**Background**
Vegetable growers want to kill weeds between young plants without spraying the crop. We build field machines to order for single growers, about 30 of this one a year. It is an autonomous weeding robot that straddles a bed, sees the weeds and puts single droplets of herbicide on them. Each grower has his own wheel tracks and repairs the machine on the farm.

**Goals**
- Treat a strip at least 1.15 m wide, with droplets on a grid no coarser than 7 mm.
- Work with the nozzles anywhere from 120 to 450 mm above the soil.
- Drive itself at 0.35 m/s or faster on slopes up to 7 degrees. An operator can lead it at 0.8 m/s on level ground.
- Carry 45 L of product, 15 L of rinse water and the 15 L of hand-washing water that ISO 4254-6 asks for.
- Have 1,800 W of rated power on board and a 48 V main supply, for eight hours away from the mains. Topping up in the field is allowed.

**Constraints**
- Wheel tracks are 1,850 to 2,000 mm apart, and nothing may roll on the bed.
- Apart from the spraying unit, leave 400 mm of crop clearance over the middle 1.2 m.
- Trailer and shed allow 2.4 m length, 2.6 m width and 1.7 m height. Empty mass is at most 300 kg.
- If it touches a person while driving itself, it must stop before wheels or frame reach them. Safety functions meet ISO 13849 PL d, and gaps follow ISO 13854.
- It meets rain, dust, mud, ruts, herbicide and wash-down.
- Our shop welds, mills, saws, turns and assembles. Regular suppliers cast, forge, mould, print, cut and fold sheet, spin, grind, coat and make circuit boards.

## Design

**What the field asks of it**

I size the drives for 300 kg plus 100 kg of liquids. On 7 degrees of soft soil, with a rolling resistance of 0.1, the pull is 400 × 9.81 × (0.122 + 0.1) = 871 N. On 365 mm tyres that is 159 N m a wheel. Ruts can double any load on the frame.

| Choice | Taken | Rejected, and why |
|---|---|---|
| Droplets | Fixed row of valves | One travelling nozzle: a 7 mm row passes in 20 ms at 0.35 m/s, so it would cross 1.15 m at 57.5 m/s |
| Wheels | Two driven, one caster | Four fixed wheels: they need suspension to stay down, and scrape sideways in each turn |
| Energy | Petrol generator and small battery | Battery alone: 14.4 kWh takes ten 14 kg packs, and the robot would weigh about 369 kg |
| Track | Bolted spacers | Telescopic tubes: 0.5 mm of play over a 150 mm overlap moves the tyre's foot 2 mm |

**Three wheels that stay off the bed**

A central caster would roll on the crop, so it follows the left wheel. Three wheels always touch the ground, so there is no suspension, and the robot steers by its wheel speeds.

Two cross tubes join the legs, 75 × 8 in front and 75 × 4 behind. Spacers of 70 mm give the 1,850 track, and 145 mm gives 2,000. At 2,000 the right wheel carries half of 368 kg, less its own 20 kg. With a 4 mm wall the front tube would then see 0.57 × 1.61 kN × 759 mm / 15.0 cm³ = 46 MPa at the hoop's weld. Doubled, that is 93 MPa, where metal beside a weld yields at about 110. A side slip in the same rut would add 2 × 0.57 × 0.9 kN × 588 mm / 15.0 cm³ = 40 MPa, which goes past that. So it has an 8 mm wall: (93 + 40) × 15.0 / 25.6 = 78 MPa.

The caster arm is worse. I estimate the centre of mass 210 mm behind the axle. The caster then carries 500 N, peak drive torque adds 2 × 400 / 1.511 = 530 N, and a 7 degree climb about 210 N. At the first mitre, 1.24 kN × 1,066 mm / 25.6 cm³ = 52 MPa, or 103 in ruts. That takes a 75 × 8 tube; a 4 mm wall would see 176 MPa. Even 8 mm leaves only 7 MPa, so the arm needs a taller section, still to be sized. An 8 mm web ties the arm to the rear leg, so the drum's wall does not carry the moment.

**A drive that slides into the leg**

A direct motor would need about 66 times the torque of a compact 2.4 N m one, so each wheel has a 100:1 planetary gearbox.

| Axis | Needs | Has |
|---|---|---|
| Drive wheel | 159 N m | 2.4 × 100 × 0.9 = 216 N m, rated at 215; 400 peak |
| Wheel bearings | 0.5 × 1.81 kN × 365 / 60 mm + 1.69 kN of weight = 7.2 kN on the inner one in a side slip | two 6208, about 19 kN static each |
| Parking on 7 degrees | 87 N m | 2 N m brake × 100 = 200 N m |
| Boom lift | about 0.5 kN, plus friction in the slides | 2 kN, self-locking screw |

The tyre's middle lies 4 mm from the inner bearing's, so the weight falls between the two bearings. Motor, brake, gearbox and shaft form one cartridge, held in the leg's drum by eight M8 screws.

**Five rows of valves on a lift**

Valves 6 mm across sit at a pitch of 6.2 mm. A module of 42 covers 260 mm. Four modules reach only 1.04 m, so there are five: 1.30 m. Each has its own camera, flash and computer in a gasketed box, and each valve pulls out alone once keeper and driver case are off.

The boom rides on two slide rails with 380 mm of travel. One pair of blocks floats 1 mm to each side, so the welded mast needs no machined seats.

**Stopping within 90 mm**

The bumper bar spans 2,332 mm, wider than the hubs at the 2,000 track. Two levers under the floor make both its rods go in together, wherever it is struck. At an estimated 2.5 m/s², braking from 0.5 m/s takes 0.5² / (2 × 2.5) = 50 mm. Sensing takes 6 and delay 22, so 78 of the 90 mm are used. Speed therefore falls from 0.5 m/s at 2 degrees to 0.4 at 8. From 0.9 m/s braking alone takes 162 mm, so that speed is only for an operator leading from behind.

**How the pieces are made**

Thirty a year suits cut, folded, turned and welded pieces without dies.

| Pieces | Material | Process, and what it asks |
|---|---|---|
| Cross tubes, legs, hoops, arm, boom bar | 6061-T6 | Sawn, some coped; straight lengths, some with mitres |
| Floor, walls, covers, mast, carriage, boom's shell | 5052-H32 | Laser-cut, most folded; inner radii of 2 to 5 mm, wider on the covers |
| Drum rings | 6061-T6 | Turned; face and bore finished after welding |
| Motor, bearing and swivel housings | 6061-T6 | Turned, drilled |
| Shafts, hubs | C45 | Turned, keyed; the shafts' bearing seats ground |
| Fork, stem | S355 | Laser-cut and folded; turned |
| Bumper rods, springs | Stainless 304 | Turned; coiled |
| Manifolds, strips | Stainless 316 | Milled; laser-cut |
| Valve cases, lids | PA12 | Powder-printed; 0.5 mm play for the board |

Bought: wheels, motors, gearboxes, brakes, valves, generator, battery, tanks, pump, lift actuator, rails, gas springs, cameras, computers and safety parts.

**Cables and hoses**

Drive cables run inside the front legs and cross tube, with slack in the drum so that they plug in before the cartridge slides home. Power, data, the stop circuit and two hoses arch over to the boom and take up its travel. A bulkhead parts the product tank from the battery and most of the electronics.

**Assembly and service**

Weld and coat the frame, then bolt on spacers and legs. Fit drives, wheels, caster and bumper, then rails, tank and electronics, then hood and pods. Pin the bumper's levers under the floor. Hang the boom, fit the modules and close its lid. With the nose off, battery and electronics shelf slide out forward.

**Check against the brief**

- Strip: met, 1.30 m.
- Grid: met across the bed, 6.2 mm. Along it, to be tested: at 0.5 m/s a valve must be able to fire every 14 ms.
- Nozzle height: met by the lift, 120 to 500 mm. Whether droplets from 450 mm land true in wind is to be tested.
- Speed: met, about 0.42 m/s at 7 degrees and 0.9 m/s led. Traction on wet soil is to be tested.
- Liquids: met, 52, 17 and 15 L.
- Power: met at the generator, 1,800 W, and 48 V. The charger passes only 48 × 25 = 1,200 W; the battery meets peaks.
- Eight hours: to be tested. The generator's 3.6 L and the spare 5 L allow 1.07 L/h.
- Track: met, 1,850 to 2,000 mm, with no wheel on the bed while it drives along it.
- Crop clearance: met, 470 mm under the fill coupling's tab.
- Size: met without the sensing edges, 2.29 × 2.34 × 1.53 m. They may add 0.11 m to the length and 0.26 m to the width.
- Mass: to be worked out. The model's 268 kg leave 32 for ballast, sensing edges, the bumper's covers, the guards and the stronger arm.
- Contact stop: missed at the sides, at the rear and below the bar, 485 mm up, where nothing senses a touch. At the bar it is to be tested: an estimated 78 mm on the level and 84 at worst, down 2 degrees, of 90, before ballast. The hood's front leans to 167 mm behind the bar's, which leaves 167 − 84 = 83 mm to an upright person; at 47 mm it would reach him before the robot stops. Sides, rear and the fronts of boom and wheels need sensing edges to PL d, with their give, and their room beside the caster arm, still to be worked out.
- PL d: to be assessed. Sensor, inclinometer and controller are bought to it.
- Rain, dust, mud, ruts, herbicide and wash-down: to be tested. The generator's bay is open below.
- ISO 13854: missed between boom and caster arm, between tyre and leg, at the lift's carriage, and where the bumper slides. Between boom and arm 28.6 mm stay free, enough for a finger but not for a hand, which needs 100. The arm must turn outward more sharply, still to be worked out: of the 255 mm between boom and tyre it may fill 55, so that 100 stay free on each side. The boom's edge lies level with the nozzles, and the lift stops with both 120 mm above ground, as a foot needs; an edge 10 mm lower would leave 110. Tyres that flatten or sink take from the 120, so the lower stop must be set on the loaded robot, with an allowance for soft soil yet to be found. The pushed-in bumper ends 123 mm from the tyre; with the bar 120 mm further back it would be 9. But its sleeves close on their guides from 90 mm to nothing, and the tongue's window on the sensor from 95 to 5, where a finger needs 25. As it springs back, its buffers close on the front bushes and the levers' ends on the rear guide plates. All these places need covers that keep fingers out, still to be worked out. The tyre's flank passes the leg at about 29 mm, where a finger needs 25; with the legs 10 mm further out it would be 19. A hand needs 100 here too, so a guard must keep it out. The carriage passes the mast's flanges at 12 mm and the rear tube at 15.5, too little even for a finger, and needs a guard as well. Neither guard is designed yet.

Weak spots: the robot would tip forward at about 16 degrees, so an inclinometer stops it beyond 8. Braking at 2.5 m/s² already equals a slope of 14 degrees, so the caster needs ballast, which the arm must carry; how much, and what it adds to the stopping distance, is to be worked out for full and empty tanks. Braking downhill and reversing on a slope leave little load on the caster; both need trials. So do the arm's first mitre and the front tube's weld at the hoop. Before that, their fatigue life must be calculated: the sums above compare with yield only, and welded aluminium bears far less under repeated load. The boom has no skirt, so the flash must prove itself against full sun.

The model that follows still lacks these changes, and no robot goes to a grower without them:

- sensing edges, ballast, covers at the bumper's sleeves, guides and sensor
- guards between tyres and legs and at the lift's carriage
- the arm's taller section and sharper turn

design.py (build123d, millimetres) builds the pieces and their assembly, and ends with product, the parts list, where each made piece names the folder of its shop programs. Part 1 of 5:

FILE: design.py
"""Three-wheeled single-droplet weeding robot. x is its left, y points to its rear, the drive axle lies over the origin."""

import math
from functools import cache

from build123d import *


# ---- Wheels
TRACK, TYRE_R, LUGS, LUG_SWEEP, LUG_FIRST = 1850, 365, 19, 14, 5  # a lug sweeps back so many degrees
RIM_R, SEAT_R, RIM_HALF = 240, 228, 62
HUB_FACE, WHEEL_PCD, WHEEL_PILOT, WHEEL_TURN = 109, 160, 100, 23  # the hub's face lies outboard of the tyre's middle
RIM_T, DISC_T, DISC_FLAT, DISC_R, DISC_DEEP = 4, 2, 148, 182, 38
AIR_VALVE_ANGLE, AIR_VALVE_R, NOTCH_R, NOTCH_W = 135, 188, 180, 24  # the disc is notched over the tyre's valve

# ---- Frame. The body leans forward by PITCH about the front tube; v runs back and w up from that tube's axis.
PITCH = 7
FRONT, REAR = (-326, 588), (425, 698)  # y, z of the cross tubes
TUBE_D, TUBE_WALL, FRONT_WALL, ARM_WALL = 75, 4, 8, 8  # the welder bevels the caster arm's mitres and welds them through
JOINT_X, SPACER, LEG_X = 650, 70, 780  # the tyre's flank passes the leg 29 off, where a finger needs 25
FLANGE_D, FLANGE_T, FLANGE_PCD, FLANGE_PLAY = 128, 8, 104, 0.3
FLANGE_PIN_D = 8  # two spring pins locate each joint
CABLE_WAY, CABLE_WAY_X, DRIVE_LEADS = 25, 120, {"motor": (7, 0), "brake": (5, -7.5), "encoder": (5, 7.5)}  # holes for the drive cables; each cable's size and place in them
HOOP_D, HOOP_WALL, HOOP_R, HOOP_X, HOOP_W, HOOP_V, HOOP_KNEE = 50, 3, 4, 241, 583, 892, 22  # square tube
SHEET, PLATE = 2, 3
BEND_R = {2: 2, 3: 4, 4: 5, 5: 6.5, 6: 8}  # inner radius for each thickness
WALL_X, WALL_BACK = HOOP_X - HOOP_D // 2, 454
FLOOR_Z, FLOOR_X, FLOOR_LIP_X = 536, 639, 600
FLOOR_FRONT, FLOOR_BACK = FRONT[0] + TUBE_D / 2, REAR[0] - TUBE_D / 2
MAST_X, MAST_Y, MAST_T, MAST_TOP, MAST_FOOT = 146, 444, 4, 1534, 734
MAST_DEEP, MAST_HEAD = 126, 142
CAP_SCREWS = [(x, z) for x in (-118, 118) for z in (1494, 1515)]

# ---- Covers
HOOD_X, HOOD_V, HOOD_W, HOOD_END, HOOD_R, HOOD_FOOT = 215, -41, 672, 832, 118, 366
WINDOW, WINDOW_W, POCKET_DEEP = (82, 88), 456, 46
PUCK_V, FIN_V = 228, 413
NOSE_W, CHIN_W = (85, 359), 82
NOSE_SCREWS, CHIN_SCREWS = [(55, 130), (55, 310)], [(55, 63), (75, 63)]  # v, w
FACE_SCREW_X, FACE_SCREW_W, HOOD_SCREW_W = 185, (48, 338), (390, 502)  # heads on the front of chin and nose, and of the hood
CHEEK_SCREWS = [(-22, 402), (-22, 490)]  # v, w
CORNER_V, CORNER_HOLE, CORNER_LEG = 776, 15, 24  # an angle in each rear corner of the hood; its screws lie so far from the corner
POD_X, POD_FALL, POD_W, POD_V, POD_R = (280, 652), 8, 370, 30, 118
POD_KNEE, POD_TAIL, POD_BACK_V, POD_TAIL_ANGLE = 722, 96, 773, 70
LIP_W, LIP, KNOB = 112, 74, (614, 192)
POD_WALL_X, POD_STEP, POD_STEP_Z = FLOOR_X, 12, 769
POST_W, POST_DEEP, POST_H, POST_Y, POST_HOLES = 60, 32, 225, (-201, 295), (22, 205)
POD_WALL_SCREWS = [(-133, 600), (-51, 562)]  # y, z of two fixing points that screws close
POD_RETURN_Y, POD_RETURN_Z, POD_RETURN = -300, (650, 753), 36  # a flange on the wall's front edge closes the gap to the floor's lip
RIB_X, RIB_L, RIB_H = 620, 420, 50
POD_HINGES, POD_LIP_W = (-90, -290), 220
POD_BACK_SCREWS = [(x, w) for x in (300, 440, 580) for w in (120, 200)]
HINGE_R, HINGE_LEAF, HINGE_HALF, HINGE_T, HINGE_HOLE, HINGE_GAP = 7, 40, 32, 4, (22, 30), 8
HINGE_OPEN = {"hood": 55, "pod": 80, "boom": 80}  # the open hood's edge stays within a small person's reach
HOOD_HINGES, BOOM_HINGES = (-34, 34), (-590, 590)

# ---- Gas springs, ribs and magnets of the lids
STRUT_L, STRUT_RISE, STRUT_END, STRUT_BODY, STRUT_ROD_L, STRUT_THREAD = 285, 11, 20, 142, 137, 12.5
STRUT_ARM, STRUT_LEAD = 80, {"hood": 14, "pod": 6, "boom": 6}  # from the hinge to the fixed ball; so many degrees past dead centre when shut
STRUT_ANGLES = {"hood": -23, "pod": -62, "boom": -54}
LID_RIB, LID_RIB_T, STRUT_HOLE, STRUT_PAD, STRUT_PAD_T = 28, 4, 6.5, (50, 12), 15  # the pad's side, and its hole from two edges
MAGNET, STRIKE_T = (60, 10, 6), 1
CATCH_GAP = MAGNET[2] + STRIKE_T
HOOD_MAGNETS, POD_MAGNETS, BOOM_MAGNETS, POD_MAGNET_X, POD_LEDGE = (-130, 130), (200, 450), (-600, 0, 600), -33.5, (160, 650)

# ---- Drive cartridge, measured along the axle from the drum's inner end
DRUM_X, DRUM_D, DRUM_WALL, DRUM_END = 650, 180, 5, 254
RING_D, RING_BORE, RING_PCD, RING_BACK, RING_FACE = 218, 160, 200, 250, 264
HUB_S = TRACK // 2 + HUB_FACE - DRUM_X
BEARING_A, BEARING_B, SEAL_S, MOTOR_BEARINGS = 262, 322, 340, (85, 138)
SEAT_6208, SEAT_6003, ENCODER_SEAT, GEAR_SEAT = 40.02, 17.01, 11.96, 38  # k6 shafts; the encoder's ring is bonded
BORE_6208, BORE_6003, END_FLOAT = 80.02, 34.99, 0.3  # the wheel's bearings slide into an H7 bore, and float between its shoulder and the gearbox's spigot; the motor's sit in M7
O_RING, O_RING_GROOVE, O_RING_ROOT = (155, 2.5), (257, 260.4), 155.8  # squeezed 16 % in the drum ring's bore
GEAR_S, GEAR_D, GEAR_FLANGE, GEAR_PCD, GEAR_RATIO = 150, 112, 146, 130, 100
MOTOR_S, MOTOR_PCD, STACK_S, STACK, SHIELD_S = 92, 98, 107, 23, 78
BRAKE_L, BRAKE_PCD, RELEASE_S, HATCH_D = 42.3, 72, 57, 40  # the brake's hand release is reached through a hatch under the drum
HUB_SEAT, HUB_TAPER = (341, 378), 1 / 10  # drawn on with 38 kN, the cone holds 500 N m by friction and 670 N m of tilt
ROTOR_KEYS, SHAFT_KEYS = [(63, 14, 5, 5, 16), (169, 14, 5, 5, 22)], [(237.5, GEAR_SEAT, 10, 8, 45), (360, 38, 10, 8, 28)]  # middle, shaft, width, height, length (DIN 6885); the gearbox has two keys
KEY_SINK = {5: 3, 8: 5}
MOTOR_LEAD_S, MOTOR_LEAD_D, DRUM_WAY_S = 100, 10, 120

# ---- Caster
WEB_T, WEB_L, WEB_LAP, WEB_HOLE = 8, 425, 12, (290, 70)  # the web between arm and rear leg; its hole's place and size
ARM_Z, ARM_ROOT_X, ARM_KNEES = 463, LEG_X - TUBE_D - WEB_T, (445, 670)  # the boom passes 28 off: enough for a finger, but a hand needs 100 (ISO 13854), so the arm must still turn outward more sharply
CASTER_X, CASTER_Y, TRAIL, CASTER_R, CASTER_W = TRACK // 2, 1435, 76, 174, 98
BRACKET_T, BRACKET_X, BRACKET_BOLTS = 5, 72, [(x, y) for x in (-51, 51) for y in (-18, 18)]
BRACKET_Z = ARM_Z - TUBE_D / 2 - BRACKET_T
SWIVEL_Z, SWIVEL_T, FORK_TOP, FORK_T, FORK_X, STEM_D = 375, 8, 372, 6, 71, 20
SEAT_32005, SLIDE_32005, BORE_32005, WIDTH_32005, SWIVEL_GAP = 25.01, 24.99, 46.98, 15, 3  # back to back; the upper cone slides, and a nut M25 x 1.5 clamps it on shims
SWIVEL_STACK, BEARING_NUT_H = 2 * WIDTH_32005 + SWIVEL_GAP, 10.5
GUSSET_Y = 26

# ---- Bumper
# Struck anywhere it slides square, and trips within 6. From 0.5 m/s down 2 degrees, delay then takes 22 and braking 56; from 0.4 m/s down 8 degrees, 18 and 58
BUMPER, BUMPER_D, BUMPER_WALL, BUMPER_HALF, BUMPER_TRAVEL = (-580, 508), 45, 2.5, 1166, 90
ROD_X, ROD_D, GUIDE_Y, GUIDE_L, GUIDE_W, GUIDE_T, GUIDE_LOW = 605, 20, -274, 173, 50, 6, 484
BUSH_D, BUSH_L, BUSH_FLANGE, SEAT_T = 23, 7, 1.5, 3
CLIP_T, CLIP_SLOT, CLIP_BACK, CLIP_LUG, CLIP_GAP, CLIP_HOLE = 1.2, 1.3, 2.6, 4, 3.6, 2  # a circlip DIN 471 20 x 1.2 between two washers on each rod
RETURN_BUFFER = (ROD_D - 0.5, 30, 8)  # it grips the rod; let go from the full stroke, the bumper sinks 2.5 into it
SLEEVE, SLEEVE_WALL, SLEEVE_R, SLEEVE_END = (40, 25), 2.5, 3, GUIDE_Y - GUIDE_T - BUMPER_TRAVEL
PIN_EDGE, PIN_D, PIN_FIT, PIN_THREAD = 15, 8, 8.1, (2.6, 11)  # the pins are ISO 7379 shoulder screws; where their M6 starts and ends
PIN_Y = SLEEVE_END - PIN_EDGE
CLIP_Y = GUIDE_Y + BUSH_FLANGE + RETURN_BUFFER[2] + SEAT_T
SPRING_Y = CLIP_Y + CLIP_T + SEAT_T
SPRING_L = GUIDE_Y + GUIDE_L - BUSH_FLANGE - SPRING_Y
SPRING_WIRE, SPRING_D, SPRING_FREE, SPRING_COILS = 2, 26, 232, 22  # 36 N at rest, 77 N pushed in
TONGUE_T, TONGUE_END, SENSOR_Y, SENSOR_L, SENSOR_BASE = 6, -214, -250, 30, 8
SENSOR_GAP, SENSOR_SLOT = 6, 4  # the gap is set with a gauge; the sensor slides so far each way on its studs
TAIL_PIN_Y, TAIL_PIN_L, PIVOT_X, PIVOT_D, PIVOT_PIN_L = -78, 30, 215, 30, 10
PIVOT_Y, PIVOT_Z = TAIL_PIN_Y + BUMPER_TRAVEL / 2, BUMPER[1] - ROD_D / 2
EQUALISER_T, EQUALISER_W, EQUALISER_HOLE, EQUALISER_SPACER = 4, (60, 26), 8.3, (8.4, 16, 5)  # its width at the pivot and at the ends
LINK_SLEEVE = (6.2, 10, 6)  # screwed to the right lever, it runs in a slot of the left

# ---- Lift
NOZZLE_Z, NOZZLE_RANGE = 327, (120, 500)
LIFT = [h - NOZZLE_Z for h in NOZZLE_RANGE]
RAIL_X, RAIL_Z, RAIL_H, BLOCK_Z = 93, (736, 1464), 30, (1007, 1247)
RAIL_FLOAT = 1  # the right pair of blocks floats so far to each side, and all four tilt, for what welding leaves in mast and carriage
RAIL_PITCHES = list(range(767, 1428, 60))
RAIL_HOLES = [RAIL_PITCHES[0], *RAIL_PITCHES[1::2]]  # those that take a screw
CARRIAGE_X, CARRIAGE_Y, CARRIAGE_Z = 130, MAST_Y + MAST_T + RAIL_H, (645, 1280)
BLOCK_HOLES = [(x, z) for x in (-16, 16) for z in (-18, 18)]
ACTUATOR_TOP, ACTUATOR_SHUT, LUG_T, LUG_GAP, LUG_REACH, LUG_H, HEAD_T = 1495, 575, 5, 34, 76, 40, 8
ACTUATOR_Y, ACTUATOR_FOOT = MAST_Y + MAST_T + LUG_REACH, ACTUATOR_TOP - ACTUATOR_SHUT - LIFT[1]

# ---- Boom
BOOM_X, BOOM_Y, BOOM_Z, BOOM_SEAM, TRUSS_T = 765, 605, (338, 817), 850, 5
BOOM_LID, BOOM_TAIL_Z = [(921, BOOM_Z[1], 55), (1174, 462, 30), (1174, NOZZLE_Z)], NOZZLE_Z  # nothing hangs below the nozzles, so that a foot has its 120
BOOM_INSIDE = BOOM_X - PLATE
BEAM_Z, LOW_BEAM_Z, BEAM_H, BEAM_DEEP, BEAM_T, BAR = 695, 490, 80, 50, 4, 25
STOP_X, STOP_Y, BOOM_SCREW = 735, 690, (707, 795)  # a stop knob stands on each front corner
BOOM_GUTTER, GUTTER_DRAIN_X = (44, 40), 680
END_SCREW_Z, BRACKET_Y, BRACKET_PITCH, HOSE_DROP_X = 700, 755, 145, 700  # two screws in each end hold the bracket of the hose that drops there
END_FIXING, FRONT_FIXINGS = (869, 804), [(s * STOP_X, END_SCREW_Z) for s in (-1, 1)]  # fixing points that screws close
LOOP_PITCH, LOOP_Y, LOOP_TOP, TIE_Z = 26, (490, 700), 1175, 905
LOOP_X = [-290 - LOOP_PITCH * k for k in range(4)]

# ---- Droplet module
MODULES, NOZZLES, NOZZLE_PITCH = 5, 42, 6.2
MODULE_PITCH = NOZZLES * NOZZLE_PITCH
MODULE_X = [(k - (MODULES - 1) / 2) * MODULE_PITCH for k in range(MODULES)]
NOZZLE_X = [(k - (NOZZLES - 1) / 2) * NOZZLE_PITCH for k in range(NOZZLES)]
TRAY_X, TRAY_Y, TRAY_Z, TRAY_TOP = 122, (BOOM_Y + SHEET + BEAM_DEEP, 917), 600, 695
HANG_SCREWS, STAY_SCREWS = ([(x, z + 20) for x in (-90, 90)] for z in (BEAM_Z, LOW_BEAM_Z))
CARRIER_SCREWS, RIM_W, GASKET_T, GASKET_SQUEEZED = [(-100, 625), (100, 625)], 17, 3, 2
COVER_SCREWS = [(x, y) for x in (-113, 0, 113) for y in (668, 788, 908) if (x, y) != (0, 788)]
GLANDS = [(-95, 668), (95, 668)]
CAMERA_Y, CAMERA_HOLES, LENS_D = 768, [(x, y) for x in (-18, 18) for y in (-18, 18)], 30
CAMERA_RING, CAMERA_GROOVE = (34, 1.5), 1.15  # the O-ring under each camera
COMPUTER_Y, COMPUTER_HOLES = 845, [(x, y) for x in (-55, 55) for y in (-30, 30)]
FLASH_Y, FLASH, FLASH_HOLES, FLASH_WINDOW = 704, (200, 48), [(x, y) for x in (-94, 94) for y in (-18, 18)], (170, 24)
MANIFOLD, MANIFOLD_Z, VALVE_Y, INLET_D = (260, 20, 30), 366, 12, 3  # the valves stand VALVE_Y behind the carrier
GALLERY, GALLERY_Z, PORT_X, PORT_D, PORT_THREAD, MANIFOLD_SCREWS, MANIFOLD_SCREW_Z = (257.6, 8, 16), 10, 90, 10, 12, (-112, 0, 112), 23
MANIFOLD_FIXINGS, FIXING_SINK, SEAT_CHAMFER, STEM_FITTING = (-56, 56), (8, 4.5), 0.4, 60
FIN_T, FIN_Z, KEEPER_SCREWS = 2, (9, 15), [(x, 352) for x in (-84, 0, 84)]  # a fin in a slot of the carrier clocks each valve
VALVE_BOARD, VALVE_BOARD_Z, BOARD_GAP, PLUG_Z, PLUG_SIZE, PLUG_WINDOW = (257, 96), 338, 8, 9.3, (5.8, 8.4), (2.4, 5)
SOCKET_PITCH, SOCKET_H, SOCKET_TAIL, VALVE_PIN_D, VALVE_PIN_IN = 2.54, 4.2, (0.5, 3.2), 0.6, 3  # a turned-pin socket strip, and how far the valve's pins go into it
PIN_Z = [PLUG_Z + s * SOCKET_PITCH / 2 for s in (-1, 1)]
PLUG_GASKET_T, PLUG_SQUEEZED, PLUG_GASKET_W = 2, 1.4, 11
DOWEL_X, DOWEL, DOWEL_FIT = (-42, 42), (4, 32), 4.1  # they find the board 1 before the pins meet their sockets
CASE_WALL, CASE_END, CASE_FLOOR, CASE_DEEP, CASE_NECK, CASE_PLAY = 1.2, 0.8, 1.5, 13.5, (28, 112), 0.5  # the play takes up 0.3 % of error in the printed length
CASE_BOSS, HEEL_Y, VENT_AT = 9.5, 85, (60, 80)
BOARD_T, VALVE_PLUG, FLASH_PLUG = 1.6, (-70, 84), (-50, -18.5)

# ---- Units in the bays: place, then the tapped holes in the base
SHELF_Z, SHELF_X, SHELF_Y, SHELF_SLOT = 880, 208, (-260, 70), (-180, -92, 180, -70)  # with the nose off it slides out forward, and so does the battery under it
SHELF_SCREW_X, SHELF_SCREW_Y, LEDGE = 198, (-248, 58), 30
BULKHEAD_Y, BULKHEAD_TOP, FUSES_AT = 79, 1120, (70, 1040)
BOND_AT = (-60, FUSES_AT[1])  # x, z of the stud in the bulkhead that earths the boom's supply
POWER_BOARD, POWER_BOARD_AT, POWER_HOLES = (160, 110), (-105, -10), [(x, y) for x in (-74, -10, 74) for y in (-49, 49)]
COVER_GAP = 25
POWER_PLUGS = {"supply": (74, 0), "safety": (-40, -49), "safe": (45, -49),
               "navigation": (-55, 49), "lift": (-25, 49), "pump": (5, 49), "selector": (30, 49), "pressure": (55, 49)}
BATTERY_POLES = [(s * 130, -56) for s in (-1, 1)]  # plus, minus
BATTERY, BATTERY_AT, CAN, CAN_AT = (330, 190, 210), (0, -25), (120, 200, 230), (357, -183)  # the spare petrol stands in the pod that has no engine
STRAP_W, STRAP_FOOT, FOAM, FOAM_SQUEEZED, CRADLE_H = 40, 32, (40, 20, 5), 3.5, 140
GENERATOR, GENERATOR_AT, BUFFER_H = (290, 510, 425), (-445, 35), 20
EXHAUST_Z, EXHAUST_D = 55, 24  # above the generator's base
DUCT_X, DUCT_TOP, DUCT_WINDOW, DUCT_SEAL, DUCT_SEAL_T, DUCT_GAP = 124, 850, (-104, 590, 104, 830), 12, 10, 7
DUCT_Y = GENERATOR_AT[1] + GENERATOR[1] / 2 + DUCT_GAP
WALL_CONTROLS = {"Stop button": (370, 500), "Reset button": (305, 500), "Key switch": (240, 500), "Main switch": (150, 500)}  # v, w on the right wall
EARTH_AT, TAP_Y = (-185, -255), 40
SUMP_D, SUMP_DEEP, SUMP_PORT, SUMP_HOLE = 90, 52, (70, 18, -40), (-100, -52, 78, 52)
FILL_HOSE_D, FILL_PORT_X, FILL_AT, FILL_TURN, FILL_TAB = 22, -94, (-610, 325, 490), 45, (60, 5)  # the fill and drain coupling looks out between the right tyre and the boom
DRAINS = [(s * 200, y) for s in (-1, 1) for y in (-150, 365)] + [(CAN_AT[0] + s * 54, CAN_AT[1] + 94) for s in (-1, 1)]


def corners(x, y):
    return [(i * x, j * y) for i in (-1, 1) for j in (-1, 1)]


GENERATOR_FEET, HUB_HOLES, FUSE_HOLES = corners(105, 160), [(-85, 0), (85, 0)], [(-48, 16), (48, 16)]
WALL_UNITS, WALL_HOLES = {"Safety controller": (295, 462), "Navigation computer": (643, 462)}, corners(69, 38)  # v, w; their screws' heads show on the left wall
FLOOR_UNITS = {  # x, y, screw, holes
    "Product tank": (0, 230, 8, corners(140, 100)),
    "Rinse tank": (515, -80, 8, [(-50, -100), (-50, 100), (50, 20), (50, 100)]),
    "Water tank": (515, 220, 8, corners(50, 90)),
    "Charger": (0, -205, 5, corners(110, 45)),
    "Pump": (355, 85, 5, corners(35, 45)),
    "Selector valve": (355, 290, 5, [(-20, 0), (20, 0)]),
    "Filter": (355, -40, 5, [(-20, 0), (20, 0)]),
    "Pressure valve": (258, 150, 5, [(0, -20), (0, 20)]),
}
SHELF_UNITS = {
    "Motor controller": (-90, -170, 4, corners(85, 55)),
    "Contactor": (100, -170, 4, [(0, -32), (0, 32)]),
    "Precharge resistor": (70, -235, 4, [(-28, 0), (28, 0)]),
    "Lift driver": (165, -170, 4, [(0, -28), (0, 28)]),
    "Converter": (105, -10, 4, corners(65, 35)),
    "Inclinometer": (150, -236, 4, [(-22, 0), (22, 0)]),
}
SHELF_COPIES = [(name, *unit) for name, unit in SHELF_UNITS.items()] + [("Contactor", 40, *SHELF_UNITS["Contactor"][1:])]
CLEAR = {3: 3.4, 4: 4.5, 5: 5.5, 6: 6.6, 8: 9, 10: 11, 12: 13.5}
CLINCH_HOLE = {4: 5.4, 5: 6.4, 6: 8.7}
THREAD_PITCH = {3: 0.5, 4: 0.7, 5: 0.8, 6: 1, 8: 1.25, 10: 1.5, 12: 1.75}
STANDOFF_D, GROMMET_HOLE = 4.2, 20
WALL_WAYS = {1: [(25, 960), (25, 1000)], -1: [(-190, 660), (50, 965), (50, 1000), (-185, 980)]}  # y, z of grommets
FLOOR_WAYS, MAST_WAY, SENSOR_WAY = [(258, 620), (297, 620), (-242, 620), (-274, 620)], (52, 1250), (150, -140)  # grommets
HOSE_WAYS = [(262, 300), (258, 55)]  # x, y of the grommets to and from the sump

BODY = Pos(0, *FRONT) * Rot(PITCH, 0, 0)
X, Y, Z = Vector(1, 0, 0), Vector(0, 1, 0), Vector(0, 0, 1)
V, W = Plane(BODY).y_dir, Plane(BODY).z_dir
UP = (Align.CENTER, Align.CENTER, Align.MIN)


# ======== Sketching aids


def tilt(v, w):
    """y, z of a point of the leaning body."""
    p = (BODY * Pos(0, v, w)).position
    return p.Y, p.Z


def way(degrees):
    return Vector(math.cos(math.radians(degrees)), math.sin(math.radians(degrees)))


def ring(pcd, count, first=0):
    return [(p.X, p.Y) for p in (way(first + 360 * k / count) * (pcd / 2) for k in range(count))]


def shifted(points, x, y):
    return [(x + a, y + b) for a, b in points]


def outline(points):
    """A face through corners (x, y) or (x, y, radius)."""
    spots, runs = [Vector(*p[:2]) for p in points], []
    for k, b in enumerate(spots):
        radius = points[k][2] if len(points[k]) > 2 else 0
        u, v = (spots[k - 1] - b).normalized(), (spots[(k + 1) % len(spots)] - b).normalized()
        if radius:
            half = math.radians(u.get_angle(v)) / 2
            reach = radius / math.tan(half)
            runs.append((b + u * reach, b + (u + v).normalized() * (radius / math.sin(half) - radius), b + v * reach))
        else:
            runs.append((b,))
    edges = []
    for run, after in zip(runs, runs[1:] + runs[:1]):
        if len(run) == 3:
            edges.append(Edge.make_three_point_arc(*run))
        if (after[0] - run[-1]).length > 1e-6:
            edges.append(Edge.make_line(run[-1], after[0]))
    face = Face(Wire(edges))
    return face if face.normal_at().Z > 0 else -face


def panel(x0, y0, x1, y1, r=0):
    return outline([(x0, y0, r), (x1, y0, r), (x1, y1, r), (x0, y1, r)])


def bent(points, t):
    """The section of a sheet that lies to the left of the points. A third number is the inner radius of that bend, if it is not the usual one."""
    spots = [Vector(*p[:2]) for p in points]
    lefts = [Z.cross((b - a).normalized()) for a, b in zip(spots, spots[1:])]
    near, far = [], []
    for k, p in enumerate(spots):
        a, b = lefts[max(k - 1, 0)], lefts[min(k, len(lefts) - 1)]
        q, turn = p + (a + b) * (t / (1 + a.dot(b))), a.cross(b).Z
        r = points[k][2] if len(points[k]) > 2 else BEND_R.get(t)
        radii = (0, 0) if abs(turn) < 1e-9 else (r + t, r) if turn > 0 else (r, r + t)
        near.append((p.X, p.Y, radii[0]))
        far.append((q.X, q.Y, radii[1]))
    return outline(near + far[::-1])


def across(x):
    """The plane at x, with y and z as its axes."""
    return Plane.YZ.offset(x)


def facing(y):
    """The plane at y, with x and z as its axes; it looks forward."""
    return Plane.XZ.offset(-y)


def level(z):
    return Plane.XY.offset(z)


def pad(plane, face, amount, mode=Mode.ADD):
    extrude(plane * face, amount=amount, dir=plane.z_dir, mode=mode)


def cut(plane, face, amount):
    pad(plane, face, amount, Mode.SUBTRACT)


def holes(plane, points, d, depth):
    """Holes from the plane along its normal."""
    with Locations(*[plane.location * Pos(*p) for p in points]):
        Cylinder(d / 2, depth, align=UP, mode=Mode.SUBTRACT)


def pegs(plane, points, d, height):
    with Locations(*[plane.location * Pos(*p) for p in points]):
        Cylinder(d / 2, height, align=UP)


def turned(profile, mode=Mode.ADD):
    """Revolves corners (radius, z) about Z."""
    revolve(Plane.XZ * outline(profile), Axis.Z, mode=mode)


def flange(a, b, out, up, t, leg, angle=90, r=None, round_off=(3, 3)):
    """Bends a leg up from the sheet's edge a-b, which lies in the face on the inside of the bend. Gives the leg's inner face: x from a to b, y along the leg."""
    a, b, r = Vector(a), Vector(b), r or t
    hinge = Axis(a + up * r, out.cross(up))
    revolve(Face(Wire.make_polygon([a, b, b - up * t, a - up * t])), hinge, angle)
    lean = way(angle)
    along, normal, wide = out * lean.X + up * lean.Y, up * lean.X - out * lean.Y, (b - a).length
    plane = Plane(a + up * r - normal * r, x_dir=b - a, z_dir=(b - a).cross(along))
    extrude(plane * outline([(0, 0), (wide, 0), (wide, leg, round_off[1]), (0, leg, round_off[0])]), amount=t, dir=-normal)
    return plane


def aim(point, z, x=None):
    """The place at a point whose Z looks along z."""
    return (Plane(point, z_dir=z) if x is None else Plane(point, x_dir=x, z_dir=z)).location


def pipe(d, wall, length, start=None, end=None, corner=None):
    """A tube along Z from 0, square if it has a corner radius. start and end: the way that the neighbouring tube runs, if that end is mitred."""
    with BuildPart() as tube:
        with BuildSketch(level(-d * bool(start))):
            for inset, mode in ((0, Mode.ADD), (wall, Mode.SUBTRACT)):
                if corner:
                    RectangleRounded(d - 2 * inset, d - 2 * inset, corner - inset, mode=mode)
                else:
                    Circle(d / 2 - inset, mode=mode)
        extrude(amount=length + d * (bool(start) + bool(end)))
        if start:
            split(bisect_by=Plane((0, 0, 0), z_dir=Z + start), keep=Keep.TOP)
        if end:
            split(bisect_by=Plane((0, 0, length), z_dir=Z + end), keep=Keep.BOTTOM)
    return tube.part


def balls(lid):
    """The gas spring's fixed ball and the one on the shut lid, seen along the hinge: forward along the lid, and outward. It is fully out when the lid is open."""
    wide = way(STRUT_LEAD[lid] + HINGE_OPEN[lid]) * STRUT_ARM
    return way(STRUT_ANGLES[lid]) * STRUT_ARM, way(STRUT_ANGLES[lid] + STRUT_LEAD[lid]) * (wide.X + math.sqrt(STRUT_L**2 - wide.Y**2))


def lid_rib(line, ball, bore):
    """A strip about x = 0 that follows the inside of a lid, with an eye for the gas spring."""
    on = across(-LID_RIB_T / 2)
    pad(on, bent([(*p[:2], *[r - LID_RIB for r in p[2:]]) for p in line], SHEET + LID_RIB), LID_RIB_T)
    cut(on, bent(line, SHEET), LID_RIB_T)
    pegs(on, [ball], 32, LID_RIB_T)
    holes(on, [ball], bore, LID_RIB_T)


def cope(d):
    """Fits a tube's start to a tube that crosses it along X at the origin."""
    Cylinder(d / 2, 2 * d, rotation=(0, 90, 0), mode=Mode.SUBTRACT)


# ======== Frame and legs


CROSS_HALF, SPACER_L = JOINT_X - 1, SPACER - 2  # tubes end 1 short of their flanges' faces
FRONT_TUBE_HOLES = [(s * x, d) for s in (-1, 1) for x, d in ((CABLE_WAY_X, CABLE_WAY), (HOOP_X, 6))]  # cable ways and the hoops' vents


@cache
def make_front_tube():
    with BuildPart() as tube:
        add(Pos(0, 0, -CROSS_HALF) * pipe(TUBE_D, FRONT_WALL, 2 * CROSS_HALF))
        for x, d in FRONT_TUBE_HOLES:
            holes(Plane.ZX, [(x, 0)], d, TUBE_D)
    return tube.part


@cache
def make_rear_tube():
    with BuildPart() as tube:
        add(Pos(0, 0, -CROSS_HALF) * pipe(TUBE_D, TUBE_WALL, 2 * CROSS_HALF))
    return tube.part


FLANGE_PINS = ring(FLANGE_PCD, 2)


@cache
def make_flange():
    with BuildPart() as part:
        Cylinder(FLANGE_D / 2, FLANGE_T, align=UP)
        holes(Plane.XY, [(0, 0)], TUBE_D + FLANGE_PLAY, FLANGE_T)
        holes(Plane.XY, ring(FLANGE_PCD, 4, 45), CLEAR[8], FLANGE_T)
        holes(Plane.XY, FLANGE_PINS, FLANGE_PIN_D, FLANGE_T)
    return part.part


@cache
def make_spacer_tube():
    return pipe(TUBE_D, TUBE_WALL, SPACER_L)


STUB_L = LEG_X - JOINT_X - SPACER - 1
LEG_L = {end: math.hypot(end[0], end[1] - TYRE_R) for end in (FRONT, REAR)}


@cache
def make_leg_stub():
    return pipe(TUBE_D, TUBE_WALL, STUB_L, end=X)


def leg_tube(end):
    with BuildPart() as tube:
        add(pipe(TUBE_D, TUBE_WALL, LEG_L[end], end=X))
        cope(DRUM_D)
    return tube.part


@cache
def make_front_leg():
    return leg_tube(FRONT)


@cache
def make_rear_leg():
    return leg_tube(REAR)


LEG_LEAN = math.degrees(math.atan2(-FRONT[0], FRONT[1] - TYRE_R))
DRUM_WAYS = [way(90 + s * LEG_LEAN) for s in (-1, 1)]  # one takes the front leg's cables, the other drains the rear leg


@cache
def make_drum():
    """Its Y points up."""
    with BuildPart() as drum:
        add(Pos(0, 0, PLATE) * pipe(DRUM_D, DRUM_WALL, DRUM_END - PLATE))
        for out in DRUM_WAYS:
            holes(Plane((0, 0, DRUM_WAY_S), z_dir=out), [(0, 0)], CABLE_WAY, DRUM_D)
        holes(Plane.XZ, [(0, RELEASE_S)], HATCH_D, DRUM_D)
    return drum.part


@cache
def make_drum_cap():
    with BuildPart() as cap:
        Cylinder(DRUM_D / 2, PLATE, align=UP)
    return cap.part


DRUM_RING = [(DRUM_D / 2 + 0.15, RING_BACK), (RING_D / 2 - 1, RING_BACK), (RING_D / 2, RING_BACK + 1), (RING_D / 2, RING_FACE), (RING_BORE / 2 + 1, RING_FACE), (RING_BORE / 2, RING_FACE - 1), (RING_BORE / 2, DRUM_END), (DRUM_D / 2 + 0.15, DRUM_END)]
RING_HOLES = ring(RING_PCD, 8, 22.5)


@cache
def make_drum_ring():
    with BuildPart() as part:
        turned(DRUM_RING)
        holes(level(RING_BACK), RING_HOLES, 8, 20)
    return part.part


KNEE_IN, KNEE_OUT = (Z - Y).normalized(), (Z + Y).normalized()
HOOP_CUTS = {  # length, then the neighbours at start and end
    "post": (HOOP_W - HOOP_KNEE, None, KNEE_OUT),
    "knee": (HOOP_KNEE * math.sqrt(2), KNEE_IN, KNEE_OUT),
    "rail": (HOOP_V - HOOP_KNEE, KNEE_IN, -X),
    "stub": (HOOP_X - MAST_X, None, X),
}


def hoop_tube(which):
    return pipe(HOOP_D, HOOP_WALL, *HOOP_CUTS[which], HOOP_R)


@cache
def make_hoop_post():
    with BuildPart() as post:
        add(hoop_tube("post"))
        cope(TUBE_D)
    return post.part


@cache
def make_hoop_knee():
    return hoop_tube("knee")


@cache
def make_left_hoop_rail():
    return hoop_tube("rail")


@cache
def make_right_hoop_rail():
    with BuildPart() as rail:
        add(hoop_tube("rail"))
        mirror(about=Plane.YZ, mode=Mode.REPLACE)
    return rail.part


@cache
def make_hoop_stub():
    return hoop_tube("stub")


STRAP_SCREWS = [(s * (BATTERY[0] / 2 + STRAP_FOOT - 10), BATTERY_AT[1]) for s in (-1, 1)]
SENSOR_HOLES = [(-22, 0), (22, 0)]
POD_BACK_PLANE = Plane(BODY * facing(POD_BACK_V - SHEET).location)


@cache
def make_floor():
    """One tray under all three bays."""
    under = FLOOR_Z - PLATE
    back = [(FLOOR_BACK, under), (FLOOR_BACK, 744), tilt(POD_BACK_V - SHEET, 92), tilt(POD_BACK_V - SHEET, POD_LIP_W)]
    with BuildPart() as floor:
        pad(across(-FLOOR_LIP_X), bent([(FLOOR_FRONT, 690), (FLOOR_FRONT, under), *back], PLATE), 2 * FLOOR_LIP_X)
        cut(facing(FLOOR_FRONT + PLATE), panel(-300, 600, 300, 720, 10), PLATE)
        pad(level(under), panel(-FLOOR_X, -255, FLOOR_X, 355, 3), PLATE)
        pad(level(under), panel(-ROD_X - GUIDE_W / 2, GUIDE_Y - GUIDE_T, ROD_X + GUIDE_W / 2, 0), PLATE)  # over the bumper's guides
        cut(facing(500), panel(-WALL_X - 3, 730, WALL_X + 3, 950), 130)
        for s in (-1, 1):
            for x in POD_HINGES:  # the pods' anchors pass here
                cut(Plane(sided(s, BODY * POD * Pos(x, 0, 0) * facing(POD_BACK_V).location)), panel(-LID_RIB_T, ANCHOR_LOW - 4, LID_RIB_T, 0, 3), 10)
        on = level(under)
        for x, y, d, spots in FLOOR_UNITS.values():
            holes(on, shifted(spots, x, y), CLEAR[d], PLATE)
        holes(on, shifted(GENERATOR_FEET, *GENERATOR_AT), CLEAR[8], PLATE)
        holes(on, STRAP_SCREWS, CLINCH_HOLE[6], PLATE)
        holes(on, shifted(SENSOR_HOLES, 0, SENSOR_Y), 4, PLATE)
        holes(on, [SENSOR_WAY, *HOSE_WAYS], GROMMET_HOLE, PLATE)
        cut(on, panel(*SUMP_HOLE, 20).translate(FLOOR_UNITS["Product tank"][:2]), PLATE)
        holes(facing(FLOOR_BACK), FLOOR_WAYS, GROMMET_HOLE, PLATE)
        holes(POD_BACK_PLANE, [(s * x, w) for s in (-1, 1) for x, w in POD_BACK_SCREWS], CLINCH_HOLE[5], PLATE)
        holes(on, [EARTH_AT], 5, PLATE)
        holes(on, DRAINS, 10, PLATE)
        holes(on, shifted([(0, TAP_Y)], *FLOOR_UNITS["Water tank"][:2]), 32, PLATE)
        x = GENERATOR_AT[0]
        for at in range(-75, 76, 30):  # the generator's cooling air comes in here, 290 cm2
            for y in range(-250, 66, 105):
                cut(on, panel(x + at - 8, y, x + at + 8, y + 80, 7), PLATE)
        cut(on, panel(x - DUCT_X + 14, DUCT_Y + 6, x + DUCT_X - 14, FLOOR_BACK - 16, 8), PLATE)  # and leaves the duct here, 270 cm2
        for at in range(-98, 99, 28):
            cut(facing(FLOOR_BACK), panel(x + at - 9, 560, x + at + 9, 650, 8), PLATE)
    return floor.part


@cache
def make_coupling_tab():
    """Welded under the floor's corner, it carries the tank's fill coupling."""
    (wide, t), top = FILL_TAB, FLOOR_Z - PLATE - FILL_AT[2]
    with BuildPart() as tab:
        pad(Plane.XY, outline([(-wide / 2, top), (-wide / 3, -20, 12), (wide / 3, -20, 12), (wide / 2, top)]), t)
        holes(Plane.XY, [(0, 0)], 22.5, t)
    return tab.part


DUCT_BACK = FLOOR_BACK - PLATE
DUCT_ROOF = [(DUCT_Y, DUCT_TOP), (DUCT_Y + 45, DUCT_TOP, BEND_R[SHEET]), (DUCT_BACK - SHEET, 735)]


@cache
def make_duct():
    """Takes all that the generator blows out of its back down and out of the pod."""
    with BuildPart() as duct:
        pad(level(FLOOR_Z), bent([(-DUCT_X, DUCT_BACK), (-DUCT_X, DUCT_Y), (DUCT_X, DUCT_Y), (DUCT_X, DUCT_BACK)], SHEET), DUCT_TOP - FLOOR_Z)
        pad(across(-DUCT_X), outline([(DUCT_Y, FLOOR_Z), *DUCT_ROOF, (DUCT_BACK, DUCT_ROOF[-1][1] - 5), (DUCT_BACK, FLOOR_Z, BEND_R[PLATE])]), 2 * DUCT_X, Mode.INTERSECT)
        cut(facing(DUCT_Y + SHEET), panel(*DUCT_WINDOW, 8), SHEET)
    return duct.part


@cache
def make_duct_roof():
    with BuildPart() as roof:
        pad(across(-DUCT_X), bent(DUCT_ROOF, SHEET), 2 * DUCT_X)
    return roof.part


@cache
def make_duct_seal():
    x0, z0, x1, z1 = DUCT_WINDOW
    with BuildPart() as seal:
        pad(facing(DUCT_Y), panel(x0 - DUCT_SEAL, z0 - DUCT_SEAL, x1 + DUCT_SEAL, z1 + DUCT_SEAL, 8 + DUCT_SEAL), DUCT_SEAL_T)
        cut(facing(DUCT_Y), panel(*DUCT_WINDOW, 8), DUCT_SEAL_T)
    return seal.part


@cache
def make_bulkhead():
    """Keeps what is spilt at the product tank off the battery and the electrics."""
    x = WALL_X - SHEET
    with BuildPart() as bulkhead:
        pad(facing(BULKHEAD_Y + SHEET), panel(-x, FLOOR_Z, x, BULKHEAD_TOP), SHEET)
        holes(facing(BULKHEAD_Y + SHEET), shifted(FUSE_HOLES, *FUSES_AT), CLEAR[4], SHEET)
        holes(facing(BULKHEAD_Y + SHEET), [BOND_AT], 5, SHEET)
    return bulkhead.part


LEDGE_L, LEDGE_HOLES = SHELF_Y[1] - SHELF_Y[0], [(WALL_X - SHEET - SHELF_SCREW_X, y - sum(SHELF_Y) / 2) for y in SHELF_SCREW_Y]
LEDGE_SECTION = [(0, 0), (0, LEDGE), (-PLATE, LEDGE), (-PLATE, PLATE), (-LEDGE, PLATE), (-LEDGE, 0)]  # z, x of an angle 30 x 30 x 3


@cache
def make_ledge():
    """One on each wall carries the shelf."""
    with BuildPart() as ledge:
        pad(facing(LEDGE_L / 2), outline([(x, z) for z, x in LEDGE_SECTION]), LEDGE_L)
        holes(level(-PLATE), LEDGE_HOLES, CLINCH_HOLE[5], PLATE)
    return ledge.part


def side_wall(side):
    x, back = WALL_X - SHEET, WALL_BACK
    top = FRONT[1] + (back - FRONT[0]) * math.tan(math.radians(PITCH)) + 596 / math.cos(math.radians(PITCH))
    with BuildPart() as wall:
        pad(across(x), outline([(-282, FLOOR_Z), (381, FLOOR_Z), (381, 740), (back, 740), (back, top), (*tilt(2, 596), 58), tilt(2, 360), tilt(-30, 360), tilt(-30, 42), (-282, 635)]), SHEET)
        flange((x, back, 750), (x, back, top - 10), Y, -X, SHEET, x - SHEET - MAST_X, round_off=(0, 0))
        holes(across(x), [tilt(*p) for p in NOSE_SCREWS + CHIN_SCREWS], CLEAR[5], SHEET)
        holes(across(x), WALL_WAYS[side], GROMMET_HOLE, SHEET)
        if side > 0:
            holes(across(x), [tilt(*p) for at in WALL_UNITS.values() for p in shifted(WALL_HOLES, *at)], CLEAR[4], SHEET)
        else:
            holes(across(x), [tilt(*at) for at in WALL_CONTROLS.values()], 22.5, SHEET)
            mirror(about=Plane.YZ, mode=Mode.REPLACE)
    return wall.part


@cache
def make_left_wall():
    return side_wall(1)


@cache
def make_right_wall():
    return side_wall(-1)


GUTTER_W = 79


@cache
def make_gutter():
    """Closes the gap between a side wall and its pod lid."""
    with BuildPart() as gutter:
        pad(across(-GUTTER_W / 2), bent([(762, 150), (762, 281, 20), (714, 412, 76), (POD_V + 8, 412, 110), (POD_V + 8, 50)], SHEET), GUTTER_W)
    return gutter.part


HOOD_AXIS_W = HOOD_W - SHEET + HINGE_R - HINGE_T
HOOD_AXIS_V = (MAST_Y - HINGE_R - tilt(0, HOOD_AXIS_W)[0]) / math.cos(math.radians(PITCH))
HOOD_HINGE = tilt(HOOD_AXIS_V, HOOD_AXIS_W)
HOOD_HINGE_SCREWS = [(x + s * HINGE_HOLE[0], HOOD_HINGE[1] - HINGE_HOLE[1]) for x in HOOD_HINGES for s in (-1, 1)]

@cache
def make_mast():
    back, head = MAST_Y + MAST_DEEP, MAST_Y + MAST_HEAD
    with BuildPart() as mast:
        pad(level(MAST_FOOT), bent([(-MAST_X, back), (-MAST_X, MAST_Y), (MAST_X, MAST_Y), (MAST_X, back)], MAST_T), MAST_TOP - MAST_FOOT)
        for x in (-MAST_X, MAST_X - MAST_T):
            pad(across(x), outline([(back, 1466), (head, 1472), (head, MAST_TOP), (back, MAST_TOP)]), MAST_T)
            gusset = outline([(MAST_Y + 12, MAST_FOOT), (MAST_Y + 12, 665), (470, 665), (back, MAST_FOOT)])
            pad(across(x), gusset - Face(Wire.make_circle(TUBE_D / 2)).translate(REAR), MAST_T)  # sits on the rear tube
        web = facing(MAST_Y + MAST_T)
        holes(web, [(s * RAIL_X, z) for s in (-1, 1) for z in RAIL_HOLES], CLEAR[5], MAST_T)
        holes(web, CAP_SCREWS, CLEAR[4], MAST_T)
        holes(web, HOOD_HINGE_SCREWS, CLEAR[5], MAST_T)
        holes(web, ANCHOR_SCREWS, CLEAR[6], MAST_T)
        holes(web, [MAST_WAY], GROMMET_HOLE, MAST_T)
    return mast.part


@cache
def make_mast_head():
    """Lies on the upper lugs, and takes the lift's pull to the mast's flanges."""
    x, front = MAST_X - MAST_T, MAST_Y + MAST_T
    with BuildPart() as head:
        side = [(84, front), (84, front + 18, 4), (x, front + 18), (x, front + 100)]
        pad(level(ACTUATOR_TOP + LUG_H / 2), outline(side + [(-p[0], *p[1:]) for p in side[::-1]]), HEAD_T)
    return head.part


TIE_Y, TIE_BRIDGE = LOOP_Y[0] - 7, 18


@cache
def make_loop_bracket():
    """The runs to the boom are tied to it, so that only their arch moves."""
    end, low = LOOP_X[-1] - LOOP_PITCH, TIE_Z - 35
    with BuildPart() as bracket:
        pad(across(end), bent([(WALL_BACK + 2 * SHEET, low), (TIE_Y, low), (TIE_Y, TIE_Z + 20)], PLATE), -MAST_X - end)
        for x in (*LOOP_X, end):
            cut(facing(TIE_Y), panel(x + TIE_BRIDGE / 2, TIE_Z - 4, x + LOOP_PITCH - TIE_BRIDGE / 2, TIE_Z + 4, 1), PLATE)
    return bracket.part


@cache
def make_mast_cap():
    front, back, half = MAST_Y + MAST_T, MAST_Y + MAST_HEAD, MAST_X - MAST_T - 5
    with BuildPart() as cap:
        pad(across(-half), bent([(back, 1472), (back, MAST_TOP), (front, MAST_TOP), (front, 1482)], SHEET), 2 * half)
        cut(facing(front + 10), panel(-90, 1470, 90, 1524), 12)
        holes(facing(front + SHEET), CAP_SCREWS, CLINCH_HOLE[4], SHEET)
    return cap.part


@cache
def make_pod_post():
    """A channel with a foot, whose back lies on x = 0."""
    with BuildPart() as post:
        pad(facing(POST_W / 2), bent([(0, POST_H), (0, 0), (POST_DEEP, 0)], PLATE), POST_W)
        for s in (-1, 1):
            flange((PLATE, s * POST_W / 2, 12), (PLATE, s * POST_W / 2, POST_H), Y * s, X, PLATE, POST_DEEP - 10, r=BEND_R[PLATE])
        holes(Plane.YZ, [(0, z) for z in POST_HOLES], CLINCH_HOLE[5], PLATE)
    return post.part


@cache
def make_floor_rib():
    """Stiffens the floor's free edge between two posts."""
    with BuildPart() as rib:
        pad(across(-PLATE / 2), outline([(-RIB_L / 2, 0), (RIB_L / 2, 0), (RIB_L / 2, RIB_H, 10), (-RIB_L / 2, RIB_H, 10)]), PLATE)
    return rib.part


# ======== Covers, in the leaning body's x, v, w


HOOD_STUDS = [(x + s * HINGE_HOLE[0], HOOD_AXIS_V - HINGE_HOLE[1]) for x in HOOD_HINGES for s in (-1, 1)]
HOOD_SCREWS, CHEEK_X = [(s * FACE_SCREW_X, w) for s in (-1, 1) for w in HOOD_SCREW_W], WALL_X - 6  # the cheeks' inner faces


def nose_window(v):
    cut(facing(v), panel(-WINDOW[0] / 2, WINDOW_W - WINDOW[1] / 2, WINDOW[0] / 2, WINDOW_W + WINDOW[1] / 2, 4), SHEET)


@cache
def make_hood():
    with BuildPart() as hood:
        pad(across(-HOOD_X), bent([(HOOD_END, HOOD_W), (HOOD_V, HOOD_W, HOOD_R), (HOOD_V, HOOD_FOOT), (HOOD_V + 16, HOOD_FOOT)], SHEET), 2 * HOOD_X)
        nose_window(HOOD_V + SHEET)
        holes(facing(HOOD_V + SHEET), HOOD_SCREWS, CLEAR[4], SHEET)
        holes(level(HOOD_W - SHEET), [(0, PUCK_V), (0, FIN_V)], 12.5, SHEET)
        holes(level(HOOD_W - SHEET), HOOD_STUDS, 5, SHEET)
        holes(level(HOOD_W - SHEET), [(s * (CHEEK_X - CORNER_HOLE), CORNER_V) for s in (-1, 1)], CLEAR[4], SHEET)
    return hood.part


@cache
def make_hood_cheek():
    v, w = HOOD_V + SHEET, HOOD_W - SHEET
    with BuildPart() as cheek:
        pad(Plane.YZ, outline([(HOOD_END - 8, w), (v, w, HOOD_R), (v, HOOD_FOOT + 6), (20, HOOD_FOOT + 6, 5), (20, 575, 45), (HOOD_END - 8, 575, 5)]), SHEET)
        holes(Plane.YZ, CHEEK_SCREWS + [(CORNER_V, w - CORNER_HOLE)], CLEAR[4], SHEET)
    return cheek.part


@cache
def make_hood_corner():
    """Ties a cheek's rear end to the hood; its outer faces lie on x = 0 and z = 0."""
    with BuildPart() as corner:
        pad(facing(CORNER_LEG / 2), bent([(0, -CORNER_LEG), (0, 0), (-CORNER_LEG, 0)], SHEET), CORNER_LEG)
        holes(level(-SHEET), [(-CORNER_HOLE, 0)], CLINCH_HOLE[4], SHEET)
        holes(across(-SHEET), [(0, -CORNER_HOLE)], CLINCH_HOLE[4], SHEET)
    return corner.part


@cache
def make_camera_plate():
    """Screwed behind the hood's front and to its cheeks; the camera's pocket is welded to it."""
    v, low, high = HOOD_V + 2 * SHEET, HOOD_SCREW_W[0] - 12, HOOD_SCREW_W[1] + 12
    with BuildPart() as plate:
        pad(level(low), bent([(-CHEEK_X, v + 28), (-CHEEK_X, v - SHEET), (CHEEK_X, v - SHEET), (CHEEK_X, v + 28)], SHEET), high - low)
        nose_window(v)
        holes(facing(v), HOOD_SCREWS, CLINCH_HOLE[4], SHEET)
        holes(across(-CHEEK_X), CHEEK_SCREWS, CLINCH_HOLE[4], 2 * CHEEK_X)
    return plate.part


HOOD_BALLS, HOOD_SEAT = [(HOOD_AXIS_V - p.X, HOOD_AXIS_W + p.Y) for p in balls("hood")], -STRUT_RISE
ANCHOR_SCREWS = [(15, HOOD_HINGE[1] - drop) for drop in (70, 145)]


@cache
def make_hood_rib():
    (v, w), top = HOOD_BALLS[1], HOOD_W - SHEET
    with BuildPart() as rib:
        on = across(HOOD_SEAT - LID_RIB_T)
        pad(on, outline([(v + 170, top), (v - 125, top), (v - 125, top - 10), (v - 20, w - 14, 10), (v + 20, w - 14, 10), (v + 170, top - 10)]), LID_RIB_T)
        holes(on, [(v, w)], STRUT_HOLE, LID_RIB_T)
    return rib.part


@cache
def make_hood_anchor():
    """Carries the gas spring's fixed ball on the mast, in the product's x, y, z."""
    (y, z), x, low, high = tilt(*HOOD_BALLS[0]), HOOD_SEAT - LID_RIB_T, HOOD_HINGE[1] - 160, HOOD_HINGE[1] - 55
    with BuildPart() as anchor:
        pad(level(low), bent([(30, MAST_Y), (x, MAST_Y), (x, 300)], LID_RIB_T), 200)
        pad(across(x), outline([(MAST_Y, low), (MAST_Y, high), (420, high, 10), (y + 6, z + 14, 8), (y - 14, z + 10, 8), (y - 14, z - 12, 8), (420, low)]), 60, Mode.INTERSECT)
        holes(across(x), [(y, z)], STRUT_HOLE, LID_RIB_T)
        holes(facing(MAST_Y), ANCHOR_SCREWS, CLINCH_HOLE[6], LID_RIB_T)
    return anchor.part


@cache
def make_camera_pocket():
    """The dark recess behind the nose window; its back lies on z = 0."""
    x, y = WINDOW[0] / 2 + 2, WINDOW[1] / 2 + 2
    with BuildPart() as pocket:
        pad(Plane.XY, panel(-x, -y, x, y), SHEET)
        for out, half, reach in ((X, y, x), (-X, y, x), (Y, x, y), (-Y, x, y)):
            mid, along = out * reach + Z * SHEET, Z.cross(out) * (half - 1)
            flange(mid - along, mid + along, out, Z, SHEET, POCKET_DEEP - 3 * SHEET, round_off=(0, 0))
        holes(Plane.XY, [(0, 0)], LENS_D + 1, SHEET)
        holes(Plane.XY, CAMERA_HOLES, CLEAR[3], SHEET)
    return pocket.part


NOSE_X = WALL_X - 3 * SHEET  # where the side tabs start to bend


def nose_tabs(low, high, deep, screws, face_screw):
    for s in (-1, 1):
        flange((s * NOSE_X, HOOD_V + SHEET, low), (s * NOSE_X, HOOD_V + SHEET, high), X * s, Y, SHEET, deep)
    holes(across(-WALL_X), screws, CLINCH_HOLE[5], 2 * WALL_X)
    holes(facing(HOOD_V + SHEET), [(s * FACE_SCREW_X, face_screw) for s in (-1, 1)], CLEAR[4], SHEET)


@cache
def make_nose():
    low, high = NOSE_W
    with BuildPart() as nose:
        pad(across(-NOSE_X), bent([(HOOD_V + 16, high), (HOOD_V, high), (HOOD_V, low)], SHEET), 2 * NOSE_X)
        nose_tabs(low, high - 6, 108, NOSE_SCREWS, FACE_SCREW_W[1])
    return nose.part


@cache
def make_chin():
    with BuildPart() as chin:
        pad(across(-NOSE_X), bent([(HOOD_V, CHIN_W), (HOOD_V, HOOD_V, -HOOD_V - SHEET), (14, HOOD_V)], SHEET), 2 * NOSE_X)
        nose_tabs(44, CHIN_W, 126, CHIN_SCREWS, FACE_SCREW_W[0])
    return chin.part


@cache
def make_nose_strap():
    """Two of these join nose and chin, so that they come off as one."""
    low, high = FACE_SCREW_W
    with BuildPart() as strap:
        pad(Plane.XY, panel(-10, low - 10, 10, high + 10, 4), PLATE)
        holes(Plane.XY, [(0, low), (0, high)], CLINCH_HOLE[4], PLATE)
    return strap.part


POD = Pos(POD_X[1], 0, POD_W) * Rot(0, POD_FALL, 0)  # the left lid's top at its outer edge
POD_SECTION = Plane(POD * across(-450).location)
TAIL = way(-POD_TAIL_ANGLE)


def tail(run):
    """A point of the pod's section, so far down its sloping tail."""
    return POD_KNEE + TAIL.X * run, TAIL.Y * run


POD_HINGE = POD * aim((0, *tail(POD_TAIL + HINGE_GAP)), (0, -TAIL.Y, TAIL.X), -X)  # on the outer face; y runs up the lid


POD_LINE = [tail(POD_TAIL), (POD_KNEE, 0, 83), (POD_V, 0, POD_R)]
POD_BACK_KNEE = tail((POD_BACK_V - POD_KNEE) / TAIL.X)


def pod_spot(up, out):
    """The point of the pod's section that lies so far up the lid and outward from the hinges' axis."""
    spot = Vector(tail(POD_TAIL + HINGE_GAP)) - TAIL * up + Z.cross(TAIL) * (out + HINGE_R)
    return spot.X, spot.Y


POD_BALLS = [pod_spot(p.X, p.Y) for p in balls("pod")]
ANCHOR_LOW = -236


def hinge_holes(xs, sign):
    return [(x + s * HINGE_HOLE[0], sign * HINGE_HOLE[1]) for x in xs for s in (-1, 1)]


def trim_pod(low):
    with Locations((sum(POD_X) / 2, 400, low)):
        Box(POD_X[1] - POD_X[0], 1200, 600, align=UP, mode=Mode.INTERSECT)


def pod_lid(side):
    with BuildPart() as lid:
        pad(POD_SECTION, bent([*POD_LINE, (POD_V, -360)], SHEET), 520)
        trim_pod(LIP_W)
        flange((POD_X[0], POD_V, LIP_W), (POD_X[1], POD_V, LIP_W), -Z, -Y, SHEET, LIP, 45, round_off=(8, 60))
        holes(facing(POD_V + SHEET), [KNOB], CLEAR[6], SHEET)
        holes(Plane(POD_HINGE).offset(-SHEET), hinge_holes([-x for x in POD_HINGES], 1), CLINCH_HOLE[5], SHEET)
        if side < 0:
            mirror(about=Plane.YZ, mode=Mode.REPLACE)
    return lid.part


def pod_back(side):
    with BuildPart() as back:
        pad(POD_SECTION, bent([(POD_BACK_V, -360), POD_BACK_KNEE, tail(POD_TAIL + 2 * HINGE_GAP)], SHEET), 520)
        trim_pod(102)
        fillet(back.edges().filter_by(Axis.Y).group_by(Axis.Z)[0].sort_by(Axis.X)[-1], 20)
        holes(facing(POD_BACK_V), POD_BACK_SCREWS, CLEAR[5], SHEET)
        holes(Plane(POD_HINGE).offset(-SHEET), hinge_holes([-x for x in POD_HINGES], -1), CLINCH_HOLE[5], SHEET)
        if side < 0:
            mirror(about=Plane.YZ, mode=Mode.REPLACE)
    return back.part


LEDGE_X = POD_WALL_X - POD_STEP
POD_WALL_TOP = POD_W + ((POD_X[1] - LEDGE_X + SHEET) * way(POD_FALL).Y - 3 * SHEET - CATCH_GAP) / way(POD_FALL).X  # so that its ledge lies one catch under the lid


def pod_wall(side):
    """The dark end wall with its step, in the product's x, y, z."""
    x, top, front, (low, high) = POD_WALL_X, POD_WALL_TOP, POD_RETURN_Y, POD_RETURN_Z
    edge = [(-252, FLOOR_Z - PLATE, 5), (352, FLOOR_Z - PLATE, 5), (352, 755), (410, 755), (410, 800), tilt(766, 150), tilt(766, 235), (*tilt(718, top), 80), (*tilt(POD_V + 6, top), POD_R - 2), tilt(POD_V + 6, 215), (front - 4, 790), (front - 4, high + 4), (front, high + 4), (front, low), (-252, low)]
    with BuildPart() as wall:
        pad(facing(500), bent([(x + SHEET, 500), (x + SHEET, POD_STEP_Z), (x + SHEET - POD_STEP, POD_STEP_Z + POD_STEP), (x + SHEET - POD_STEP, 1100)], SHEET), 900)
        pad(across(x - 30), outline(edge), 60, Mode.INTERSECT)
        flange(*[(LEDGE_X, *tilt(v, top)) for v in POD_LEDGE], W, -X, SHEET, 16, 90 - POD_FALL)
        flange((x, front, low), (x, front, high), -Y, -X, SHEET, POD_RETURN)
        holes(across(x), [(y, FLOOR_Z + z) for y in POST_Y for z in POST_HOLES], CLEAR[5], SHEET)
        holes(across(x), POD_WALL_SCREWS, CLINCH_HOLE[4], SHEET)
        if side < 0:
            mirror(about=Plane.YZ, mode=Mode.REPLACE)
    return wall.part


@cache
def make_left_pod_lid():
    return pod_lid(1)


@cache
def make_right_pod_lid():
    return pod_lid(-1)


@cache
def make_left_pod_back():
    return pod_back(1)


@cache
def make_right_pod_back():
    return pod_back(-1)


@cache
def make_left_pod_wall():
    return pod_wall(1)


@cache
def make_right_pod_wall():
    return pod_wall(-1)


@cache
def make_pod_rib():
    """One runs forward from each hinge, under the lid."""
    with BuildPart() as rib:
        lid_rib([*POD_LINE, (POD_V, -200)], POD_BALLS[1], STRUT_HOLE)
        cut(across(-LID_RIB_T / 2), outline([pod_spot(0, -15), pod_spot(48, -40), pod_spot(0, -40)]), LID_RIB_T)
    return rib.part


@cache
def make_pod_anchor():
    """One runs down from each hinge, inside the pod's back."""
    (v, w), back, inner = POD_BALLS[0], POD_BACK_V - SHEET, -HINGE_R - SHEET
    top = pod_spot(-10, inner)
    knee = top[1] + (back - top[0]) * TAIL.Y / TAIL.X
    with BuildPart() as anchor:
        on = across(-LID_RIB_T / 2)
        pad(on, outline([top, pod_spot(-10, -26), (v + 8, w + 14, 8), (v - 14, w + 12, 8), (v - 14, w - 10, 8), (v + 45, w - 64, 30), (back - 14, ANCHOR_LOW), (back, ANCHOR_LOW), (back, knee, 6)]), LID_RIB_T)
        holes(on, [(v, w)], STRUT_HOLE, LID_RIB_T)
    return anchor.part


SHELF_SCREWS = [(s * SHELF_SCREW_X, y) for s in (-1, 1) for y in SHELF_SCREW_Y]
